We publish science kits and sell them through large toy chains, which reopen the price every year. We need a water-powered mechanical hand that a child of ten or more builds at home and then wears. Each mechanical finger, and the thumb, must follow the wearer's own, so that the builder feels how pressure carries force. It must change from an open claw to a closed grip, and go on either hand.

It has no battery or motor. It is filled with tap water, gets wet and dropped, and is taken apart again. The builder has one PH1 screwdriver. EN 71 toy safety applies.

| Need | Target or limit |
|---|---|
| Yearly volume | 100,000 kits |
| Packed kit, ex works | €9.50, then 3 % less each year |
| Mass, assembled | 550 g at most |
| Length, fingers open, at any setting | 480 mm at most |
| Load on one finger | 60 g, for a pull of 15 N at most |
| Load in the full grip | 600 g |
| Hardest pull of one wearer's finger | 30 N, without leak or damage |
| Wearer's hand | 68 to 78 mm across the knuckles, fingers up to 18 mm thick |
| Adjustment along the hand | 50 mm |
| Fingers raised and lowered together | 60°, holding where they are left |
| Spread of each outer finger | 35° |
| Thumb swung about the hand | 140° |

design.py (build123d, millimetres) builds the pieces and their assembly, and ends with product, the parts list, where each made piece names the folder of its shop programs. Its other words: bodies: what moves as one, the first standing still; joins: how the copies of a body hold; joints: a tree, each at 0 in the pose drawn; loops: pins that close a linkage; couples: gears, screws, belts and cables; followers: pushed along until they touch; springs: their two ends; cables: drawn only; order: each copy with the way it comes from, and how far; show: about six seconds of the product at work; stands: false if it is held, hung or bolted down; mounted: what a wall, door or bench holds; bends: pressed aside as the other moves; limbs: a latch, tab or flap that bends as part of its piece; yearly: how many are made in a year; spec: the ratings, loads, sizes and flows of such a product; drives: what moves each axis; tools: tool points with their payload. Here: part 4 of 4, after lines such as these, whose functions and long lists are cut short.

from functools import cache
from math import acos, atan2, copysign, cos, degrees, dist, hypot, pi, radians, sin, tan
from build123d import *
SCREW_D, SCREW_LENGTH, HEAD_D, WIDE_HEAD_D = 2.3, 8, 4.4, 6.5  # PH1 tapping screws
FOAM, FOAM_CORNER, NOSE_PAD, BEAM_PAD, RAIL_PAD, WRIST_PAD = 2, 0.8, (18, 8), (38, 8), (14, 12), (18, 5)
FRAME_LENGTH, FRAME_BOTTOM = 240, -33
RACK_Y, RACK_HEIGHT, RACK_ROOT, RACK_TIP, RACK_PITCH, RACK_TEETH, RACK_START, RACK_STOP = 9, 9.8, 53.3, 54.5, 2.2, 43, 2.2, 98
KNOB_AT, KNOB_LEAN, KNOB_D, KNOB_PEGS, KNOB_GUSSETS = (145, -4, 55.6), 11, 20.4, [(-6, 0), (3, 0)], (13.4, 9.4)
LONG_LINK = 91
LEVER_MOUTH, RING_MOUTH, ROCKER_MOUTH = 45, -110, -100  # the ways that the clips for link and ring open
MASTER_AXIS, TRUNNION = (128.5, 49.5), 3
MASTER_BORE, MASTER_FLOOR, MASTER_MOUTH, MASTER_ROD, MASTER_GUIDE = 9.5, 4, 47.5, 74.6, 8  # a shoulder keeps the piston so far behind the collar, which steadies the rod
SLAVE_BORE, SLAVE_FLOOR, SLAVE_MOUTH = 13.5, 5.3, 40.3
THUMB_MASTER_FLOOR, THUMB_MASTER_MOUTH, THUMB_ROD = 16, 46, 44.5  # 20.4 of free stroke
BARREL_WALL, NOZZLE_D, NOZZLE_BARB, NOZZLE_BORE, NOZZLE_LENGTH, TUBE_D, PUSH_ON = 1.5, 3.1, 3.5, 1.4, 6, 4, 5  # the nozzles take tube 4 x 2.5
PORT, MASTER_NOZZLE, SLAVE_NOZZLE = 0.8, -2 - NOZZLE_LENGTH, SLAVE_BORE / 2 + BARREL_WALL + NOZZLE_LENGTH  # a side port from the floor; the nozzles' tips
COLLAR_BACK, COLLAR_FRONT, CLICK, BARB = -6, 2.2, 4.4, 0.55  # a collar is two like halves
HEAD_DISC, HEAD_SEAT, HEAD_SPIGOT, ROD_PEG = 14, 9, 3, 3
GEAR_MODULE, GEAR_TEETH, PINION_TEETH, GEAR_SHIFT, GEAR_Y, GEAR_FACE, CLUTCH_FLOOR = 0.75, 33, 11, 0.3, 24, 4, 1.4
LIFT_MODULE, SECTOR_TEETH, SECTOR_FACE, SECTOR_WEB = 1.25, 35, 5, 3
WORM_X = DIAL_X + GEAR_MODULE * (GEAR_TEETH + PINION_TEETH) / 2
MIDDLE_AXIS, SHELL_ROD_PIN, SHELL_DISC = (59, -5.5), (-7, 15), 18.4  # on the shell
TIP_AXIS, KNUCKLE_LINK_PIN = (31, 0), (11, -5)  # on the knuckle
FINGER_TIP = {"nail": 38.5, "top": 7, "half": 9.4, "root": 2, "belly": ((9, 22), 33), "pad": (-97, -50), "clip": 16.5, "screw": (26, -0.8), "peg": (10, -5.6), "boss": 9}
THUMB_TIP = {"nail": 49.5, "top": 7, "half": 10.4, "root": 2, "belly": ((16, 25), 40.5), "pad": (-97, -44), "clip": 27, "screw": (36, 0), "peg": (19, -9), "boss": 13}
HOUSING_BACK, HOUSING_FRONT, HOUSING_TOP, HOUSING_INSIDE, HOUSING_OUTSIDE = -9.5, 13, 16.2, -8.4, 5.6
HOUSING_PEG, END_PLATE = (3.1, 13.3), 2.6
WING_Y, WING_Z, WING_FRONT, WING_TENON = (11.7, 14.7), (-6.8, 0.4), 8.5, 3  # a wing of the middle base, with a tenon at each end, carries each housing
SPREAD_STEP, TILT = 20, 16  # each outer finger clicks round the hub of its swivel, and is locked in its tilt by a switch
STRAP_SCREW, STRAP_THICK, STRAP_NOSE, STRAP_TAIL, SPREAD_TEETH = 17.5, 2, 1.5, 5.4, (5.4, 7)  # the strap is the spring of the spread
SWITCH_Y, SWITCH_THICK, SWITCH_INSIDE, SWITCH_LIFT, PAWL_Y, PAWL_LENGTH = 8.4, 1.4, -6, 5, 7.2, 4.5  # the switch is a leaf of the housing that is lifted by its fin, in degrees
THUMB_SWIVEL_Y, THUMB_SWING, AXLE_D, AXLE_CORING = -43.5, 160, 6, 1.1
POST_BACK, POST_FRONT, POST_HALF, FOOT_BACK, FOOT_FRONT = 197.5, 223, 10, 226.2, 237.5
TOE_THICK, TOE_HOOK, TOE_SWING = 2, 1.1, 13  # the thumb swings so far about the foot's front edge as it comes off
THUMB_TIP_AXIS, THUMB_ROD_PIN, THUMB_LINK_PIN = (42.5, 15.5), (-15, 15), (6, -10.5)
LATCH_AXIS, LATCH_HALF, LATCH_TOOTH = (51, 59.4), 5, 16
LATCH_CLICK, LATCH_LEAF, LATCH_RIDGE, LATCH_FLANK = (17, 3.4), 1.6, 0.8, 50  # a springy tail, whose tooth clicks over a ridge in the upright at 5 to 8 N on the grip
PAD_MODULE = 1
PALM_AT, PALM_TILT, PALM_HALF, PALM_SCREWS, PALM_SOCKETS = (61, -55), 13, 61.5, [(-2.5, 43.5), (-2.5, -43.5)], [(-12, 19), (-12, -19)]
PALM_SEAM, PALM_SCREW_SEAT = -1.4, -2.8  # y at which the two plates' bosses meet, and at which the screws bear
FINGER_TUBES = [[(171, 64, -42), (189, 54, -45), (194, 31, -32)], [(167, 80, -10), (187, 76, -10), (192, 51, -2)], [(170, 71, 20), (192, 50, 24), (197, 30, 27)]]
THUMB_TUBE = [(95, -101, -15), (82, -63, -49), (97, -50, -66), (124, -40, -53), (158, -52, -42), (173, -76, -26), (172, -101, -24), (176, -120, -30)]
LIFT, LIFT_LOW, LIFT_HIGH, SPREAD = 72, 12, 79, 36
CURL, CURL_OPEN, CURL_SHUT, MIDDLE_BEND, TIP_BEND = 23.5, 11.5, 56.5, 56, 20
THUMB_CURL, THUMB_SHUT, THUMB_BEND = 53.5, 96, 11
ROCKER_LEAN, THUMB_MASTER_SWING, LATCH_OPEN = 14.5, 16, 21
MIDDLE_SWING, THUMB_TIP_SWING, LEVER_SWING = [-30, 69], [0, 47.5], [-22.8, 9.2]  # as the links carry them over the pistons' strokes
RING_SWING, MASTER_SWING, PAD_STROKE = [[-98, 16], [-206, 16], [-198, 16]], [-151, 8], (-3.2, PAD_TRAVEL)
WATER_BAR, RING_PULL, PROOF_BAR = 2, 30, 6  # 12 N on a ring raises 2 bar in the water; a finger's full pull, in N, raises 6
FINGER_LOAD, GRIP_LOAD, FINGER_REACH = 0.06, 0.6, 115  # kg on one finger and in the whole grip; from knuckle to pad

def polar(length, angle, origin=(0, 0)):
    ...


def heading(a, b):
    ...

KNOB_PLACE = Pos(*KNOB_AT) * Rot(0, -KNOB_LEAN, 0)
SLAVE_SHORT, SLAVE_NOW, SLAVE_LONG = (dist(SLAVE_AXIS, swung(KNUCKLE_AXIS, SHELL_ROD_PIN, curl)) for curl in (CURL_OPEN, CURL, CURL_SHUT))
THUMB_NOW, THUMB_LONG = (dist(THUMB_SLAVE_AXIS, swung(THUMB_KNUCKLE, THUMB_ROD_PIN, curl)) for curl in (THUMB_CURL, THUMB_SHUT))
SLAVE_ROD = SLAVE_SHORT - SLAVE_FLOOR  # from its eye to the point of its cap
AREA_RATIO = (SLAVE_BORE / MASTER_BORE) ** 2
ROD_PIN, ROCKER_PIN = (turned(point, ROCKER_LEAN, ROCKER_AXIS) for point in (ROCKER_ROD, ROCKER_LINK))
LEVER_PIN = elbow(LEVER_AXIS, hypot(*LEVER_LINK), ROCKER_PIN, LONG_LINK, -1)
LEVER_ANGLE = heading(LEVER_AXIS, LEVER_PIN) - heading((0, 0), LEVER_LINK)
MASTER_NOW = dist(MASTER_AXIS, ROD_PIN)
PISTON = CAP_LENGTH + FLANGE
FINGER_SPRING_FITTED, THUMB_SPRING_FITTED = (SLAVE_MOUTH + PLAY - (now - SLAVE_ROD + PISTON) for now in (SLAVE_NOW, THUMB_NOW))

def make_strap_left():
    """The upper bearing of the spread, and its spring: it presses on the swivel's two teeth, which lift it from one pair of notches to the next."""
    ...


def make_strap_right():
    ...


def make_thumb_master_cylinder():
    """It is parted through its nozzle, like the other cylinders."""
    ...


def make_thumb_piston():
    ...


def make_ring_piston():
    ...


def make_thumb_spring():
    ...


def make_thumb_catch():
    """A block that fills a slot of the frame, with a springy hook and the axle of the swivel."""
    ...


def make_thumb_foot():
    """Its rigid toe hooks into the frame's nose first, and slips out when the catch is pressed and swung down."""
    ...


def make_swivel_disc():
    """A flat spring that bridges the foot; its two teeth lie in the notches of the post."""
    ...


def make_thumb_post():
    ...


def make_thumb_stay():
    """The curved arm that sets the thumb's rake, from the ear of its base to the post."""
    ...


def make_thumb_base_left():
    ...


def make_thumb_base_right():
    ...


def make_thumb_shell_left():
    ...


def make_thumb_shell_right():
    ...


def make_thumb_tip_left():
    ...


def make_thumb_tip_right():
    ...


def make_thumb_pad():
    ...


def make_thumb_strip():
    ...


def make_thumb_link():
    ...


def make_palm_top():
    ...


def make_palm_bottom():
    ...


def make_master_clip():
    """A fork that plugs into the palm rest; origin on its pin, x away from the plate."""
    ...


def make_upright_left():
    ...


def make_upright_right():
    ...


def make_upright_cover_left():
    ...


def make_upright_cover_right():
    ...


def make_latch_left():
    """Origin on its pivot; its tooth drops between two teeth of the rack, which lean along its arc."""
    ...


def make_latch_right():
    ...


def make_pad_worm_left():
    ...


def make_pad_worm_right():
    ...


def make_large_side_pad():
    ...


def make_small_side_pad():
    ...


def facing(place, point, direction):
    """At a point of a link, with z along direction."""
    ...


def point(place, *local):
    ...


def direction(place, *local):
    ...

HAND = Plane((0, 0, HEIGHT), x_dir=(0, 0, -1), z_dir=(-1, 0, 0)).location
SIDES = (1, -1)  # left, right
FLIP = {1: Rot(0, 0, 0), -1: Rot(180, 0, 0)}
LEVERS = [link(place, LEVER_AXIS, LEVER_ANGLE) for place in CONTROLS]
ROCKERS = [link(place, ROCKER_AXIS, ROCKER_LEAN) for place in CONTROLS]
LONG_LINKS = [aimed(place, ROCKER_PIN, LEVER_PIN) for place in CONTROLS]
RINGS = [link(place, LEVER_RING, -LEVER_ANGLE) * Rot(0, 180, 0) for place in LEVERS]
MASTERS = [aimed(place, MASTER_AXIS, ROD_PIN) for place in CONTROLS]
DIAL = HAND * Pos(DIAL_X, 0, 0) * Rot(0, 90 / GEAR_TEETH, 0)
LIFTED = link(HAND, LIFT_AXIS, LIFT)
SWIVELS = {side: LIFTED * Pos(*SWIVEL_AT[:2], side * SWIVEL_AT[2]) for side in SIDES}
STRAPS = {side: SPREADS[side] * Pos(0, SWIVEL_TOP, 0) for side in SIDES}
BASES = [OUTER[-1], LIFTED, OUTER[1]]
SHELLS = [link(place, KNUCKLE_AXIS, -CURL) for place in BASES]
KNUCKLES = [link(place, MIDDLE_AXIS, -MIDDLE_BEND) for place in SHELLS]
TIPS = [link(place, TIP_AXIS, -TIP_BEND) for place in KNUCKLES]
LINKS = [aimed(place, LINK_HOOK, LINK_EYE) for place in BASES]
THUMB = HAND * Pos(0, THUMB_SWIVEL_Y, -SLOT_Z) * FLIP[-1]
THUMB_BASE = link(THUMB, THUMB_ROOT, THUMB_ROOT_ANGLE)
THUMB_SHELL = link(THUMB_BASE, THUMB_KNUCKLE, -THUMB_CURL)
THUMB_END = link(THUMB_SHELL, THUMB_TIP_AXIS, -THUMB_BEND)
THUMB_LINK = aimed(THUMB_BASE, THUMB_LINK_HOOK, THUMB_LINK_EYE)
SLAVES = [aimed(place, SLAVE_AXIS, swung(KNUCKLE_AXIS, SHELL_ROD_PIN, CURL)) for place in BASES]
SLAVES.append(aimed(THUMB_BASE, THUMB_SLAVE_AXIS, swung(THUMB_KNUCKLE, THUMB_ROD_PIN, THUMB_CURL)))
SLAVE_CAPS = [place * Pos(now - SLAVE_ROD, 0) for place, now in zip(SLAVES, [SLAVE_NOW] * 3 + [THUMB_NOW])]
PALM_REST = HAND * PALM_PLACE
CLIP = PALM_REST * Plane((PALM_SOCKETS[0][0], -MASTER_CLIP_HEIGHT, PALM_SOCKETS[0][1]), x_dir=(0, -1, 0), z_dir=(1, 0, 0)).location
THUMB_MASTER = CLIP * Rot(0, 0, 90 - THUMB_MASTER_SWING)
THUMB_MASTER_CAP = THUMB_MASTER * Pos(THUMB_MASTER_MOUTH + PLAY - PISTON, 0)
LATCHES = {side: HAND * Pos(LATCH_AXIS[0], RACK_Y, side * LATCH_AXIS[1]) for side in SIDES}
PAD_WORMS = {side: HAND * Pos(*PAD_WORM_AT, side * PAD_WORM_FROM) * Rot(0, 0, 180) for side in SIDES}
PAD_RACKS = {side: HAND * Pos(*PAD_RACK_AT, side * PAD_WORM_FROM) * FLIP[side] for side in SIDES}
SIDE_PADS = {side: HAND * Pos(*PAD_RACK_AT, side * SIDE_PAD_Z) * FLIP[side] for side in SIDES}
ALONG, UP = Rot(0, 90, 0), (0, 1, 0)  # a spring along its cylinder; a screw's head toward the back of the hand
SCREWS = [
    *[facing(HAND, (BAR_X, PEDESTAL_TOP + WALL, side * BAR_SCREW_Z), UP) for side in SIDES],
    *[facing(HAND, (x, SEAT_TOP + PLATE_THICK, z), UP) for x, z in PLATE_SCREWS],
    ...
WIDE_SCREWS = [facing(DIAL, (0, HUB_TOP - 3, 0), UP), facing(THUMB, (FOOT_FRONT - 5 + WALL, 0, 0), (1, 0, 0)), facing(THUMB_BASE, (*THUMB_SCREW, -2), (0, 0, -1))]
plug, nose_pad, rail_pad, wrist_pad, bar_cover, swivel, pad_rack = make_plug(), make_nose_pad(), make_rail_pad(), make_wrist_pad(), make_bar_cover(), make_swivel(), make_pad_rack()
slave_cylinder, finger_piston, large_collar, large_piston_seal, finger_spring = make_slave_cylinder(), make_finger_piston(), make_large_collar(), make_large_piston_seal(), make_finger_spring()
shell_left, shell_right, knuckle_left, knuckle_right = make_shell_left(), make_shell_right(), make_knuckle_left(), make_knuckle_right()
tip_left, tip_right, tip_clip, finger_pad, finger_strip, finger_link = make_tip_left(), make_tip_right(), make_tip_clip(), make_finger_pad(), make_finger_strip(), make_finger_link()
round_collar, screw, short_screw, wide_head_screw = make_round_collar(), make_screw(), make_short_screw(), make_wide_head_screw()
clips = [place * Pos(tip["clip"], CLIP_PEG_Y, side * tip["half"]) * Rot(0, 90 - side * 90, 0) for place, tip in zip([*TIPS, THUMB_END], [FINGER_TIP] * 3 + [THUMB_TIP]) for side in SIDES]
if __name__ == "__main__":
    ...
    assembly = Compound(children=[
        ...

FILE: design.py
        STRAPS[1] * make_strap_left(),  # Strap left-1
        STRAPS[-1] * make_strap_right(),  # Strap right-1
        *[place * shell_left for place in SHELLS],  # Shell left
        *[place * shell_right for place in SHELLS],  # Shell right
        *[place * knuckle_left for place in KNUCKLES],  # Knuckle left
        *[place * knuckle_right for place in KNUCKLES],  # Knuckle right
        *[place * tip_left for place in TIPS],  # Tip left
        *[place * tip_right for place in TIPS],  # Tip right
        *[place * finger_pad for place in TIPS],  # Finger pad
        *[place * finger_strip for place in TIPS],  # Finger strip
        *[place * tip_clip for place in clips],  # Tip clip
        *[place * finger_link for place in LINKS],  # Finger link
        *[place * slave_cylinder for place in SLAVES],  # Slave cylinder
        *[place * Pos(SLAVE_ROD, 0) * finger_piston for place in SLAVE_CAPS[:3]],  # Finger piston
        *[place * Pos(PISTON, 0) * ALONG * finger_spring for place in SLAVE_CAPS[:3]],  # Finger spring
        *[place * large_piston_seal for place in (*SLAVE_CAPS, THUMB_MASTER_CAP)],  # Large piston seal
        *[place * Pos(SLAVE_MOUTH, 0) * FLIP[side] * large_collar for place in SLAVES for side in SIDES],  # Large collar
        THUMB * make_thumb_catch(),  # Thumb catch-1
        THUMB * make_thumb_foot(),  # Thumb foot-1
        THUMB * make_swivel_disc(),  # Swivel disc-1
        THUMB * make_thumb_post(),  # Thumb post-1
        THUMB * make_thumb_stay(),  # Thumb stay-1
        THUMB_BASE * make_thumb_base_left(),  # Thumb base left-1
        THUMB_BASE * make_thumb_base_right(),  # Thumb base right-1
        THUMB_SHELL * make_thumb_shell_left(),  # Thumb shell left-1
        THUMB_SHELL * make_thumb_shell_right(),  # Thumb shell right-1
        THUMB_END * make_thumb_tip_left(),  # Thumb tip left-1
        THUMB_END * make_thumb_tip_right(),  # Thumb tip right-1
        THUMB_END * make_thumb_pad(),  # Thumb pad-1
        THUMB_END * make_thumb_strip(),  # Thumb strip-1
        THUMB_LINK * make_thumb_link(),  # Thumb link-1
        SLAVE_CAPS[3] * Pos(SLAVE_ROD, 0) * make_thumb_piston(),  # Thumb piston-1
        SLAVE_CAPS[3] * Pos(PISTON, 0) * ALONG * make_thumb_spring(),  # Thumb spring-1
        PALM_REST * make_palm_top(),  # Palm top-1
        PALM_REST * make_palm_bottom(),  # Palm bottom-1
        CLIP * make_master_clip(),  # Master clip-1
        THUMB_MASTER * make_thumb_master_cylinder(),  # Thumb master cylinder-1
        THUMB_MASTER_CAP * Pos(THUMB_ROD, 0) * make_ring_piston(),  # Ring piston-1
        *[THUMB_MASTER * Pos(THUMB_MASTER_MOUTH, 0) * FLIP[side] * round_collar for side in SIDES],  # Round collar
        HAND * make_upright_left(),  # Upright left-1
        HAND * make_upright_right(),  # Upright right-1
        HAND * make_upright_cover_left(),  # Upright cover left-1
        HAND * make_upright_cover_right(),  # Upright cover right-1
        LATCHES[1] * make_latch_left(),  # Latch left-1
        LATCHES[-1] * make_latch_right(),  # Latch right-1
        PAD_WORMS[1] * make_pad_worm_left(),  # Pad worm left-1
        PAD_WORMS[-1] * make_pad_worm_right(),  # Pad worm right-1
        *[PAD_RACKS[side] * pad_rack for side in SIDES],  # Pad rack
        SIDE_PADS[1] * make_large_side_pad(),  # Large side pad-1
        SIDE_PADS[-1] * make_small_side_pad(),  # Small side pad-1
        *[place * screw for place in SCREWS],  # Screw
        *[facing(PALM_REST, (x, PALM_SCREW_SEAT, z), (0, -1, 0)) * short_screw for x, z in PALM_SCREWS],  # Short screw
        *[place * wide_head_screw for place in WIDE_SCREWS],  # Wide-head screw
    ])


# ---------------------------------------------------------------- the product
X, Y, Z, BACK, DOWN, RIGHT = (1, 0, 0), (0, 1, 0), (0, 0, 1), (-1, 0, 0), (0, -1, 0), (0, 0, -1)
FINGERS = ("index", "middle", "outer")
HANDED = {1: "left", -1: "right"}
COPY = {1: 1, -1: 2}  # the number of a side's copy

pieces = {}
for material, finish, names in (
    ("ABS", "#232c8e plastic", ["Frame"]),
    ("ABS", "#dcdde2 plastic", ["Plug", "Side knob left", "Side knob right", "Side arm left", "Side arm right", "Bar cover", "Lever", "Rocker", "Lift worm", "Dial cover", "Middle base", "Outer base left", "Outer base right", "Shell left", "Shell right", "Thumb base left", "Thumb base right", "Thumb shell left", "Thumb shell right", "Ring piston", "Upright cover left", "Upright cover right"]),
    ("ABS", "#3f4148 plastic", ["Cross-bar", "Index ring", "Worm plate", "Housing left", "Housing right", "Strap left", "Strap right", "Knuckle left", "Knuckle right", "Thumb foot", "Thumb post", "Palm top", "Upright left", "Upright right"]),
    ("ABS", "#f9b514 plastic", ["Long link", "Middle ring", "Dial", "End plate left", "End plate right", "Tip left", "Tip right", "Finger link", "Thumb catch", "Thumb tip left", "Thumb tip right", "Thumb link", "Palm bottom", "Latch left", "Latch right", "Pad worm left", "Pad worm right"]),
    ("ABS", "#f05a22 plastic", ["Double ring", "Master piston", "Piston head", "Tip clip", "Finger piston", "Swivel disc", "Thumb stay", "Thumb piston", "Master clip", "Pad rack", "Large side pad", "Small side pad", "Small collar", "Large collar", "Round collar"]),
    ("acetal (POM)", "white plastic", ["Dial gear", "Clutch", "Pinion", "Lift axle"]),
    ("acetal (POM)", "#f9b514 plastic", ["Worm wheel sector"]),
    ("acetal (POM)", "#f05a22 plastic", ["Swivel"]),
    ("PP", "translucent #0a8fe0 plastic", ["Master cylinder", "Slave cylinder", "Thumb master cylinder"]),
    ("rubber EPDM", "red rubber", ["Small piston seal", "Large piston seal"]),
    ("foam", "black foam", ["Nose pad", "Beam pad", "Rail pad", "Wrist pad", "Finger pad", "Finger strip", "Thumb pad", "Thumb strip"]),
    ("stainless steel 304", "stainless steel", ["Master spring", "Finger spring", "Thumb spring"]),
):
    pieces.update({name: {"folder": name.lower().replace(" ", "_").replace("-", "_"), "material": material, "finish": finish} for name in names})
pieces["Swivel disc"]["flexible"] = True
pieces["Screw"], pieces["Short screw"] = {"bought": "TAPPING 2.3x8"}, {"bought": "TAPPING 2.3x6"}
pieces["Wide-head screw"] = {"bought": "washer-head tapping screw 2.3 x 8 PH1", "material": "steel", "finish": "zinc steel", "grams": 0.45, "threads": [{"male": True, "d": SCREW_D, "pitch": -1, "from": [0, 0, 0], "to": [0, 0, -SCREW_LENGTH]}]}

bodies, joins, joints, loops, couples, springs, drives, tools, limbs, followers = {"frame": ["Frame-1"]}, [], [], [], [], [], [], [], [], []


def joint(name, kind, on, moves, copies, place, axis=Z, **more):
    """A joint at the origin of place, and the body that it moves."""
    bodies[moves] = copies
    joints.append({"name": name, "type": kind, "on": on, "moves": moves, "at": point(place, 0, 0, 0), "axis": direction(place, *axis), **more})


def loop(first, second, place):
    loops.append({"between": [first, second], "at": point(place, 0, 0, 0), "axis": direction(place, *Z)})


def clip_on(carrier, *copies):
    joins.extend([copy, carrier, "snap"] for copy in copies)


def limb(name, leaf, place, corners, root, axis, side, bend):
    """A leaf of the copy at place that bends about axis; side mirrors it in z."""
    across = lambda x, y, z: [x, y, side * z]
    low, high = zip(*map(sorted, zip(*(across(*corner) for corner in corners))))
    limbs.append({"name": name, "of": leaf, "box": [low, high], "at": point(place, *across(*root)), "axis": direction(place, *(side * v for v in across(*axis))), "range": [0, bend]})


def detent(name, leaf, notched, *shape):
    """A limb that the teeth of another copy lift."""
    limb(name, leaf, *shape)
    followers.append({"joint": name, "between": [name, notched], "toward": -1})


def put(copies, place=None, way=None, travel=15, **more):
    step = {"put": [copies] if isinstance(copies, str) else copies, **more}
    return {**step, "from": direction(place, *way), "travel": travel} if way else step


def route(copy, place, *moves):
    return {"put": [copy], "path": [direction(place, *move) for move in moves]}


def swing(place, angle):
    """A turn about the z of place, by which a piece leaves before it is drawn away."""
    return {"at": point(place, 0, 0, 0), "axis": direction(place, *Z), "angle": round(angle, 1)}


def group(name, *steps):
    return {"group": name, "steps": list(steps)}


def halves(name, number, place, travel=22):
    """Both halves of a casing, closed from the sides."""
    return [put(f"{name} left-{number}", place, Z, travel), put(f"{name} right-{number}", place, RIGHT, travel)]


def cylinder(name, place, barrel, piston, seal, collar, number, spring=None):
    """Joins and steps of a cylinder: the seal on its piston, both into the barrel, and the collar's halves over its lugs."""
    first, second = f"{collar}-{2 * number - 1}", f"{collar}-{2 * number}"
    joins.extend([[seal, piston, "snap"], [first, second, "snap"]])
    plunger = group(f"{name} plunger", put(piston), put(seal, place, BACK, 8), *([put(spring, place, X, 40)] if spring else []))
    return [put(barrel), plunger, put(f"@{name} plunger", place, X, 45), put(first, place, Y), put(second, place, DOWN)]


def digit(name, base, number, piston, spring, shell, shell_place, pin, travel, curl, length):
    """A digit's shell on its knuckle pin, and the slave cylinder that curls it."""
    place, cap, barrel, seal = SLAVES[number - 1], SLAVE_CAPS[number - 1], f"Slave cylinder-{number}", f"Large piston seal-{number}"
    joint(f"{name} curl", "hinge", base, f"{name} shell", shell, shell_place, RIGHT, range=curl)
    joint(f"{name} slave swing", "hinge", base, f"{name} slave", [barrel, f"Large collar-{2 * number - 1}", f"Large collar-{2 * number}", spring], place)
    joint(f"{name} slave", "slide", f"{name} slave", f"{name} piston", [piston, seal], cap, X, range=[round(v, 2) for v in travel])
    loop(f"{name} piston", f"{name} shell", shell_place * Pos(*pin))
    springs.append({"copy": spring, "from": [f"{name} piston", point(cap, PISTON, 0, 0)], "to": [f"{name} slave", point(cap, PISTON + length, 0, 0)]})
    drives.append({"joint": f"{name} slave", "by": [barrel, seal], "rated": SLAVE_FORCE, "peak": 1.5 * SLAVE_FORCE, "speed": 25})
    joins.append([*shell, "press"])
    return group(f"{name} slave", *cylinder(f"{name} slave", place, barrel, piston, seal, "Large collar", number, spring))


def fingertip(kind, number, place, tip, first):
    """Copies, joins and steps of a tip with its foam and its two clips; first is the number of the first clip."""
    left, right, foam, band = (f"{part}-{number}" for part in kind)
    clips, screw = [f"Tip clip-{first}", f"Tip clip-{first + 1}"], f"Screw-{11 + first // 2}"
    joins.extend([[left, right, "press"], [foam, left, "glue"], [band, left, "glue"], [clips[0], left, "press"], [clips[1], right, "press"]])
    tools.append({"on": foam, "at": point(place, *polar(tip["belly"][1] + FOAM, tip["pad"][1] - 10, tip["belly"][0]), 0), "payload_kg": FINGER_LOAD})
    steps = [put(left, place, Z), put(right, place, RIGHT), put(screw, SCREWS[10 + first // 2], Z, 12), put(foam, place, (0.4, -0.9, 0)), put(band, place, X, 25), put(clips[0], place, Z), put(clips[1], place, RIGHT)]
    return [left, right, foam, band, *clips, screw], steps


SLAVE_FORCE = round(WATER_BAR * 0.1 * pi * SLAVE_BORE**2 / 4)
FINGER_TRAVEL, THUMB_TRAVEL = (SLAVE_SHORT - SLAVE_NOW, SLAVE_LONG - SLAVE_NOW), (0, THUMB_LONG - THUMB_NOW)

LIFT_RATIO = SECTOR_TEETH * PINION_TEETH / GEAR_TEETH
joint("dial", "hinge", "frame", "dial", ["Dial-1", "Clutch-1", "Dial gear-1"], DIAL, Y, range=[round((LIFT - end) * LIFT_RATIO) for end in (LIFT_HIGH, LIFT_LOW)])
joint("lift worm", "hinge", "frame", "lift worm", ["Lift worm-1", "Pinion-1"], HAND * Pos(WORM_X, GEAR_Y), Y)
joint("lift", "hinge", "frame", "middle base", ["Middle base-1", "Worm wheel sector-1", "Lift axle-1", *(f"{part} {hand}-1" for part in ("Housing", "End plate") for hand in HANDED.values())], LIFTED, range=[LIFT_LOW - LIFT, LIFT_HIGH - LIFT])
couples.append({"follows": "lift worm", "drive": "dial", "ratio": -GEAR_TEETH / PINION_TEETH, "between": ["Pinion-1", "Dial gear-1"]})
couples.append({"follows": "lift", "drive": "lift worm", "ratio": 1 / SECTOR_TEETH, "between": ["Worm wheel sector-1", "Lift worm-1"]})
joins += [["Dial-1", "Clutch-1", "press"], ["Lift axle-1", "Worm wheel sector-1", "press"]]

# The outer fingers tilt (two positions) and spread (three positions).
for side, hand in HANDED.items():
    housing, swivel, strap = f"Housing {hand}-1", f"Swivel-{COPY[side]}", f"Strap {hand}-1"
    joint(f"{hand} tilt", "hinge", "middle base", f"{hand} swivel", [swivel], SWIVELS[side], (side, 0, 0), range=[0, TILT], after={f"{hand} tilt switch": SWITCH_LIFT}, holds_by=[f"{hand} tilt switch", swivel])
    joint(f"{hand} spread", "hinge", f"{hand} swivel", f"{hand} base", [f"Outer base {hand}-1", strap, f"Screw-{5 + COPY[side]}"], SWIVELS[side], (0, -side, 0), range=[-2 * SPREAD_STEP, 0], holds_by=[f"{hand} spread leaf", swivel])
    joins += [[housing, "Middle base-1", "press"], [f"End plate {hand}-1", "Middle base-1", "press"], [f"End plate {hand}-1", housing, "press"]]
    root, clamp = WING_FRONT - 0.5, STRAP_SCREW - HEAD_D / 2 - 0.2
    limb(f"{hand} tilt switch", housing, SWIVELS[side], [(HOUSING_BACK, PAWL_Y - 0.5, SWITCH_INSIDE - 1), (root, WING_Y[0] - 1, HOUSING_OUTSIDE + 4)], (root, SWITCH_Y + SWITCH_THICK / 2, 0), RIGHT, side, SWITCH_LIFT)
    detent(f"{hand} spread leaf", strap, swivel, STRAPS[side], [(-8, -1, -6), (8, STRAP_THICK + 1, clamp)], (0, STRAP_THICK / 2, clamp), X, side, 3.5)

# Each finger, and the ring, lever, link, rocker and master cylinder that work it.
finger_steps, control_steps, master_steps = {}, [], []
for k, (name, base) in enumerate(zip(FINGERS, ("right base", "middle base", "left base"))):
    n, place, master = k + 1, BASES[k], MASTERS[k]
    slave = digit(name, base, n, f"Finger piston-{n}", f"Finger spring-{n}", [f"Shell left-{n}", f"Shell right-{n}"], SHELLS[k], SHELL_ROD_PIN, FINGER_TRAVEL, [CURL_OPEN - CURL, CURL_SHUT - CURL], FINGER_SPRING_FITTED)
    joint(f"{name} middle joint", "hinge", f"{name} shell", f"{name} knuckle", [f"Knuckle left-{n}", f"Knuckle right-{n}", f"Screw-{8 + k}"], KNUCKLES[k], RIGHT, range=MIDDLE_SWING)
    joint(f"{name} link hook", "hinge", base, f"{name} link", [f"Finger link-{n}"], LINKS[k])
    loop(f"{name} link", f"{name} knuckle", KNUCKLES[k] * Pos(*KNUCKLE_LINK_PIN))
    clip_on(bodies[base][0], f"Slave cylinder-{n}", f"Finger link-{n}")
    copies, tip_steps = fingertip(("Tip left", "Tip right", "Finger pad", "Finger strip"), n, TIPS[k], FINGER_TIP, 2 * n - 1)
    joint(f"{name} tip", "hinge", f"{name} knuckle", f"{name} tip", copies, TIPS[k], RIGHT, range=[-TIP_BEND, 0], holds_by=[f"Tip left-{n}", f"Knuckle left-{n}"])  # a stiff pivot, set by hand to lie flat on what it grips
    joins.append([f"Knuckle left-{n}", f"Knuckle right-{n}", "press"])
    finger_steps[k - 1] = [slave, put(f"@{name} slave", SLAVES[k], Y, 25), put(f"Finger link-{n}", LINKS[k], (0.17, 0.98, 0)), *halves("Shell", n, place), *halves("Knuckle", n, place), put(f"Screw-{8 + k}", place, RIGHT, 12), *tip_steps]

    finger_ring, head = ("Index ring-1", "Middle ring-1", "Double ring-1")[k], f"Piston head-{n}"
    joint(f"{name} lever", "hinge", "frame", f"{name} lever", [f"Lever-{n}"], LEVERS[k], range=LEVER_SWING)
    joint(f"{name} ring", "hinge", f"{name} lever", f"{name} ring", [finger_ring], RINGS[k], range=RING_SWING[k], holds_by="hand")
    joint(f"{name} rocker", "hinge", "frame", f"{name} rocker", [f"Rocker-{n}"], ROCKERS[k])
    joint(f"{name} long link", "hinge", f"{name} rocker", f"{name} long link", [f"Long link-{n}"], LONG_LINKS[k])
    joint(f"{name} piston head", "hinge", f"{name} rocker", f"{name} master piston", [f"Master piston-{n}", head, f"Small piston seal-{n}", f"Master spring-{n}"], master * Pos(MASTER_NOW, 0))
    joint(f"{name} master", "slide", f"{name} master piston", f"{name} master", [f"Master cylinder-{n}", f"Small collar-{2 * n - 1}", f"Small collar-{2 * n}"], master * Pos(MASTER_NOW - MASTER_ROD, 0), X, range=[round(v * AREA_RATIO, 2) for v in FINGER_TRAVEL])
    # The two pins that close these loops have flats, and are keyed into their clips by a quarter turn.
    loop(f"{name} long link", f"{name} lever", LONG_LINKS[k] * Pos(LONG_LINK, 0))
    loop(f"{name} master", "frame", master)
    # Water in a tube couples the two pistons, and it is the master that pushes the slave
    couples.append({"follows": f"{name} master", "drive": f"{name} slave", "ratio": round(AREA_RATIO, 3), "cable": True})
    springs.append({"copy": f"Master spring-{n}", "from": [f"{name} master", point(master, MASTER_MOUTH + COLLAR_FRONT, 0, 0)], "to": [f"{name} master piston", point(master, MASTER_NOW - HEAD_SEAT, 0, 0)]})
    joins.append([head, f"Master piston-{n}", "press"])
    clip_on("Frame-1", f"Lever-{n}", f"Rocker-{n}")
    clip_on(f"Lever-{n}", finger_ring)
    clip_on(f"Rocker-{n}", f"Long link-{n}", head)
    control_steps += [
        group(f"{name} linkage", put(f"Long link-{n}"), put(f"Lever-{n}", LONG_LINKS[k], X, 12, turn=swing(LONG_LINKS[k] * Pos(LONG_LINK, 0), heading(LEVER_PIN, ROCKER_PIN) % 360 - LEVER_ANGLE - LEVER_MOUTH)), route(f"Rocker-{n}", ROCKERS[k], (*polar(-2, ROCKER_MOUTH), 0), (0, 5.2, 0), (-14, 0, 0))),
        route(f"@{name} linkage", HAND, (0, 6, 0), (-2.2, 2.2, 0), (-17, 20, 0), (0, 70, 0)),
        put(finger_ring, LEVERS[k], (*polar(1, RING_MOUTH), 0)),
    ]
    steps = cylinder(f"{name} master", master, f"Master cylinder-{n}", f"Master piston-{n}", f"Small piston seal-{n}", "Small collar", n)
    master_steps += [group(f"{name} master", *steps, put(f"Master spring-{n}", master, X, 45), put(head, master, X)), put(f"@{name} master", HAND, Y, 25, turn=swing(master, 90 - heading(MASTER_AXIS, ROD_PIN) % 360))]

# The thumb, and the palm rest with its master cylinder.
joint("thumb swivel", "hinge", "frame", "thumb base", ["Thumb post-1", "Thumb stay-1", "Thumb base left-1", "Thumb base right-1", "Wide-head screw-3"], THUMB * Pos(POST_FRONT, 0), X, range=[-THUMB_SWING / 2, THUMB_SWING / 2], holds_by=["Swivel disc-1", "Thumb post-1"])
thumb_slave = digit("thumb", "thumb base", 4, "Thumb piston-1", "Thumb spring-1", ["Thumb shell left-1", "Thumb shell right-1"], THUMB_SHELL, THUMB_ROD_PIN, THUMB_TRAVEL, [0, THUMB_SHUT - THUMB_CURL], THUMB_SPRING_FITTED)
copies, thumb_tip_steps = fingertip(("Thumb tip left", "Thumb tip right", "Thumb pad", "Thumb strip"), 1, THUMB_END, THUMB_TIP, 7)
joint("thumb tip", "hinge", "thumb shell", "thumb tip", copies, THUMB_END, RIGHT, range=THUMB_TIP_SWING)
joint("thumb link eye", "hinge", "thumb tip", "thumb link", ["Thumb link-1"], THUMB_END * Pos(*THUMB_LINK_PIN))
loop("thumb link", "thumb base", THUMB_LINK)
joins += [["Thumb base left-1", "Thumb post-1", "press"], ["Thumb base right-1", "Thumb post-1", "press"], ["Thumb catch-1", "Frame-1", "snap"]]

palm = ["Palm top-1", "Palm bottom-1", "Master clip-1", "Short screw-1", "Short screw-2", *(f"Screw-{n}" for n in range(15, 19)), *(f"{part} {hand}-1" for part in ("Upright", "Upright cover") for hand in HANDED.values())]
joint("palm rest", "slide", "frame", "palm rest", palm, HAND * Pos(LATCH_AXIS[0], RACK_Y), X, range=[-35, 22.5], comes_out=True, after={"left latch": LATCH_OPEN, "right latch": LATCH_OPEN}, holds_by=["Latch left-1", "Frame-1"])
joint("thumb master swing", "hinge", "palm rest", "thumb master", ["Thumb master cylinder-1", "Round collar-1", "Round collar-2"], THUMB_MASTER, range=MASTER_SWING, holds_by=["Thumb master cylinder-1", "Master clip-1"])
joint("thumb master", "slide", "thumb master", "thumb ring", ["Ring piston-1", "Large piston seal-5"], THUMB_MASTER_CAP, BACK, range=[round(v, 2) for v in THUMB_TRAVEL])
couples.append({"follows": "thumb master", "drive": "thumb slave", "ratio": 1, "cable": True})  # water, pushed by the master
joins.append(["Master clip-1", "Palm bottom-1", "snap"])
clip_on("Master clip-1", "Thumb master cylinder-1")
palm_steps, latch_steps = [], []
for side, hand in HANDED.items():
    upright, latch, worm, rack, plate, out = f"Upright {hand}-1", f"Latch {hand}-1", f"Pad worm {hand}-1", f"Pad rack-{COPY[side]}", ("Large" if side > 0 else "Small") + " side pad-1", (0, 0, side)
    joint(f"{hand} latch", "hinge", "palm rest", f"{hand} latch", [latch], LATCHES[side], (0, side, 0), range=[0, LATCH_OPEN], holds_by=[latch, upright])
    detent(f"{hand} latch leaf", latch, upright, LATCHES[side], [(6.6, 2, -0.6), (LATCH_CLICK[0] + 1.5, LATCH_HALF + 0.1, 5)], (6.6, LATCH_HALF - 1.8, LATCH_CLICK[1]), RIGHT, side, 5)
    joint(f"{hand} pad worm", "hinge", "palm rest", f"{hand} pad worm", [worm], PAD_WORMS[side], range=[round(360 * end / (pi * PAD_MODULE)) for end in PAD_STROKE])
    joint(f"{hand} side pad", "slide", "palm rest", f"{hand} side pad", [rack, plate], PAD_RACKS[side], RIGHT, range=list(PAD_STROKE))
    couples.append({"follows": f"{hand} side pad", "drive": f"{hand} pad worm", "ratio": pi * PAD_MODULE / 360, "between": [rack, worm]})
    joins += [[upright, "Palm top-1", "press"], [plate, rack, "snap"]]
    clip_on(upright, latch, rack)
    screws = [f"Screw-{13 + 2 * COPY[side] + n}" for n in (0, 1)]
    palm_steps += [
        put(upright, HAND, RIGHT if side > 0 else Z, 8),
        group(f"{hand} pad", put(rack), put(plate, SIDE_PADS[side], RIGHT, 6, turn=swing(SIDE_PADS[side], -90))), put(f"@{hand} pad", HAND, (0, 0, -side), 25),
        put(worm, HAND, out, 18, lead=side * pi * PAD_MODULE, at=point(PAD_WORMS[side], 0, 0, 0)), put(f"Upright cover {hand}-1", HAND, out, 25), put(screws, HAND, out, 22),
    ]
    latch_steps.append(put(latch, HAND, out, 20))

for side, hand in HANDED.items():
    n = COPY[side]
    joins += [[f"Plug-{n}", "Frame-1", "press"], [f"Side knob {hand}-1", "Frame-1", "press"], [f"Side arm {hand}-1", "Frame-1", "press"], [f"Bar cover-{n}", "Cross-bar-1", "press"]]
    joins += [[f"{foam} pad-{n}", "Frame-1", "glue"] for foam in ("Nose", "Rail", "Wrist")]  # the foam is self-adhesive
joins.append(["Beam pad-1", "Frame-1", "glue"])

outer_steps = []
for side, hand in HANDED.items():
    outer_steps += [
        route(f"End plate {hand}-1", LIFTED, (-END_PLATE - 0.1, 0, 0), (0, 0, side * 20)),
        group(f"{hand} finger", put(f"Outer base {hand}-1"), put(f"Swivel-{COPY[side]}", LIFTED, Y), put(f"Strap {hand}-1", LIFTED, Y), put(f"Screw-{5 + COPY[side]}", LIFTED, Y, 12), *finger_steps[side]),
        route(f"@{hand} finger", LIFTED, (END_PLATE + 0.2, 0, 0), (0, -45, 0)),
        route(f"Housing {hand}-1", LIFTED, (4.8, 0, 0), (14, 0, side * 7), (0, 35, 0)),
    ]

order = [
    put("Frame-1"),
    put(["Nose pad-1", "Nose pad-2"], HAND, X, 5), put("Beam pad-1", HAND, BACK, 5), put(["Wrist pad-1", "Wrist pad-2"], HAND, DOWN, 5), put("Rail pad-1", HAND, RIGHT, 5), put("Rail pad-2", HAND, Z, 5),
    put(["Plug-1", "Plug-2"], HAND, Y), put("Side knob left-1", HAND * KNOB_PLACE, Z), put("Side knob right-1", HAND * Rot(0, KNOB_LEAN, 0), RIGHT),
    group("middle finger", put("Middle base-1"), put("Worm wheel sector-1", LIFTED, BACK), *finger_steps[0]),
    put("@middle finger", HAND, Y, 60), put("Lift axle-1", HAND, Z, 22),
    put("Lift worm-1", HAND, Y, 35, lead=pi * LIFT_MODULE, at=point(HAND, WORM_X, GEAR_Y, 0)),
    put(["Side arm left-1", "Side arm right-1"], HAND, Y), put("Worm plate-1", HAND, Y), put(["Screw-3", "Screw-4"], HAND, Y), put("Pinion-1", HAND, Y), put("Dial gear-1", HAND, Y),
    route("Dial cover-1", HAND, (0, 3.3, 0), (-3.5, 4, 0), (-5.5, 2, 0), (-15, 15, 0), (0, 30, 0)), put("Screw-5", HAND, Y), put("Clutch-1", HAND, Y), put("Wide-head screw-1", HAND, Y), put("Dial-1", HAND, Y),
    *outer_steps, *control_steps,
    put("Cross-bar-1", HAND, Y), put(["Screw-1", "Screw-2"], HAND, Y), put(["Bar cover-1", "Bar cover-2"], HAND, Y),
    *master_steps,
    group("palm rest", put("Palm top-1"), put("Palm bottom-1", PALM_REST, DOWN), put(["Short screw-1", "Short screw-2"], PALM_REST, DOWN), *palm_steps, put("Master clip-1", CLIP, X)),
    put("@palm rest", HAND, BACK, 90), *latch_steps,
    group("thumb master", *cylinder("thumb master", THUMB_MASTER, "Thumb master cylinder-1", "Ring piston-1", "Large piston seal-5", "Round collar", 1)),
    put("@thumb master", THUMB_MASTER, DOWN, 20),
    group(
        "thumb", put("Thumb post-1"), put("Thumb stay-1", THUMB, BACK), put("Thumb base left-1", THUMB, Z), thumb_slave, put("@thumb slave", THUMB, RIGHT, 25), put("Thumb link-1", THUMB, RIGHT),
        put("Thumb base right-1", THUMB, RIGHT), put("Wide-head screw-3", THUMB, RIGHT, 22), *halves("Thumb shell", 1, THUMB), *thumb_tip_steps,
        put("Thumb catch-1", THUMB, BACK, 40), put("Swivel disc-1", THUMB, X), put("Thumb foot-1", THUMB, X), put("Wide-head screw-2", THUMB, X),
    ),
    put("@thumb", HAND, (0.1, -1, 0), 20, turn=swing(HAND * Pos(FOOT_FRONT, FRAME_BOTTOM), TOE_SWING)),
]


def toward(start, end):
    return [round(v, 4) for v in (Vector(end) - Vector(start)).normalized()]


def tube(name, nozzle, slave, *bends):
    """The way of a tube from a master's nozzle, through points of the hand, to a slave's nozzle; its last bend moves with the slave."""
    points = [point(nozzle, 0, 0, -PUSH_ON), *(point(HAND, *at) for at in bends), point(slave, SLAVE_FLOOR + PORT, SLAVE_NOZZLE - PUSH_ON, 0)]
    ways = [direction(nozzle, *Z), *map(toward, points, points[2:]), direction(slave, *DOWN)]
    carriers = [f"{name} master", *["frame"] * (len(bends) - 1), f"{name} slave", f"{name} slave"]
    return [list(row) for row in zip(carriers, points, ways)]


# There are no electrics. The "cables" are four closed water circuits, each one tube from a master's nozzle to a slave's:
# three of 120 mm for the fingers, one of 340 mm for the thumb. The wearer's fingers are the only source of power.
tubes = [tube(name, facing(MASTERS[k], (MASTER_NOZZLE, 0, 0), BACK), SLAVES[k], *FINGER_TUBES[k]) for k, name in enumerate(FINGERS)]
tubes.append(tube("thumb", THUMB_MASTER * Pos(THUMB_MASTER_FLOOR + PORT, 0, SLAVE_NOZZLE), SLAVES[3], *THUMB_TUBE))
cables = [{"d": TUBE_D, "finish": "#1670d8 plastic", "through": way} for way in tubes]
ring_end = [["thumb ring", point(THUMB_MASTER_CAP, 0, 0, 0), direction(THUMB_MASTER, *BACK)], ["thumb master", point(THUMB_MASTER, THUMB_MASTER_FLOOR + PORT, 0, SLAVE_BORE / 2 - 1), direction(THUMB_MASTER, *Z)]]
for name, way, slave, cap in zip((*FINGERS, "thumb"), tubes, SLAVES, SLAVE_CAPS):
    port, face = point(slave, SLAVE_FLOOR + PORT, SLAVE_BORE / 2, 0), point(cap, PORT, SLAVE_BORE / 4, 0)
    slave_end = [[f"{name} slave", port, direction(slave, *DOWN)], [f"{name} piston", face, toward(port, face)]]
    cables.append({"d": 1, "finish": "clear", "through": [*(ring_end if name == "thumb" else []), *way, *slave_end]})


def scene(seconds, shut=(), dial=0, spread=0, swivel=0):
    move = {f"{name} slave": round(0.98 * (THUMB_TRAVEL if name == "thumb" else FINGER_TRAVEL)[name in shut], 2) for name in (*FINGERS, "thumb")}
    return {"move": {**move, "dial": dial, "left spread": spread, "right spread": spread, "left tilt": 0, "right tilt": 0, "thumb swivel": swivel}, "seconds": seconds}


product = {
    "name": "Hydraulic cyborg hand",
    "yearly": 100000,
    "pieces": pieces, "bodies": bodies, "joins": joins, "joints": joints, "loops": loops, "couples": couples, "limbs": limbs, "followers": followers,
    "bends": [["Swivel disc-1", "Thumb post-1"]],
    "springs": springs, "cables": cables, "drives": drives, "tools": tools, "order": order,
    "stands": False,
    "mounted": ["Frame-1"],  # nothing is bolted down: the wearer's hand carries it
    "show": [
        scene(0.5), *(scene(0.5, [name]) for name in FINGERS),
        scene(1.4, dial=450, spread=-SPREAD_STEP, swivel=40), scene(1, [*FINGERS, "thumb"], 450, -SPREAD_STEP, 40), scene(0.7, (), 450, -SPREAD_STEP, 40), scene(1.2),
    ],
    "spec": {
        "grams": 550,
        "work": [{"drive": f"{name} slave", "by": "fluid", "out": f"{name} curl", "travel": CURL_SHUT - CURL_OPEN, "newtons": round(FINGER_LOAD * 9.81 * FINGER_REACH), "rated": SLAVE_FORCE} for name in FINGERS],
        "loads": [
            *({"in": barrel, "bar": PROOF_BAR} for barrel in ("Slave cylinder-2", "Master cylinder-2", "Thumb master cylinder-1")),
            {"on": "Middle ring-1", "newtons": RING_PULL, "way": direction(RINGS[1], *X)},
            *({"on": tool["on"], "newtons": GRIP_LOAD * 9.81 / len(tools), "at": tool["at"]} for tool in tools),
        ],
        "flows": [{"of": "water", "bar": WATER_BAR, "in": point(SLAVES[1], SLAVE_FLOOR + PORT, SLAVE_NOZZLE - 1, 0), "out": point(SLAVES[1], SLAVE_FLOOR + 1, 0, 0), "bore": 1.2}],
    },
}
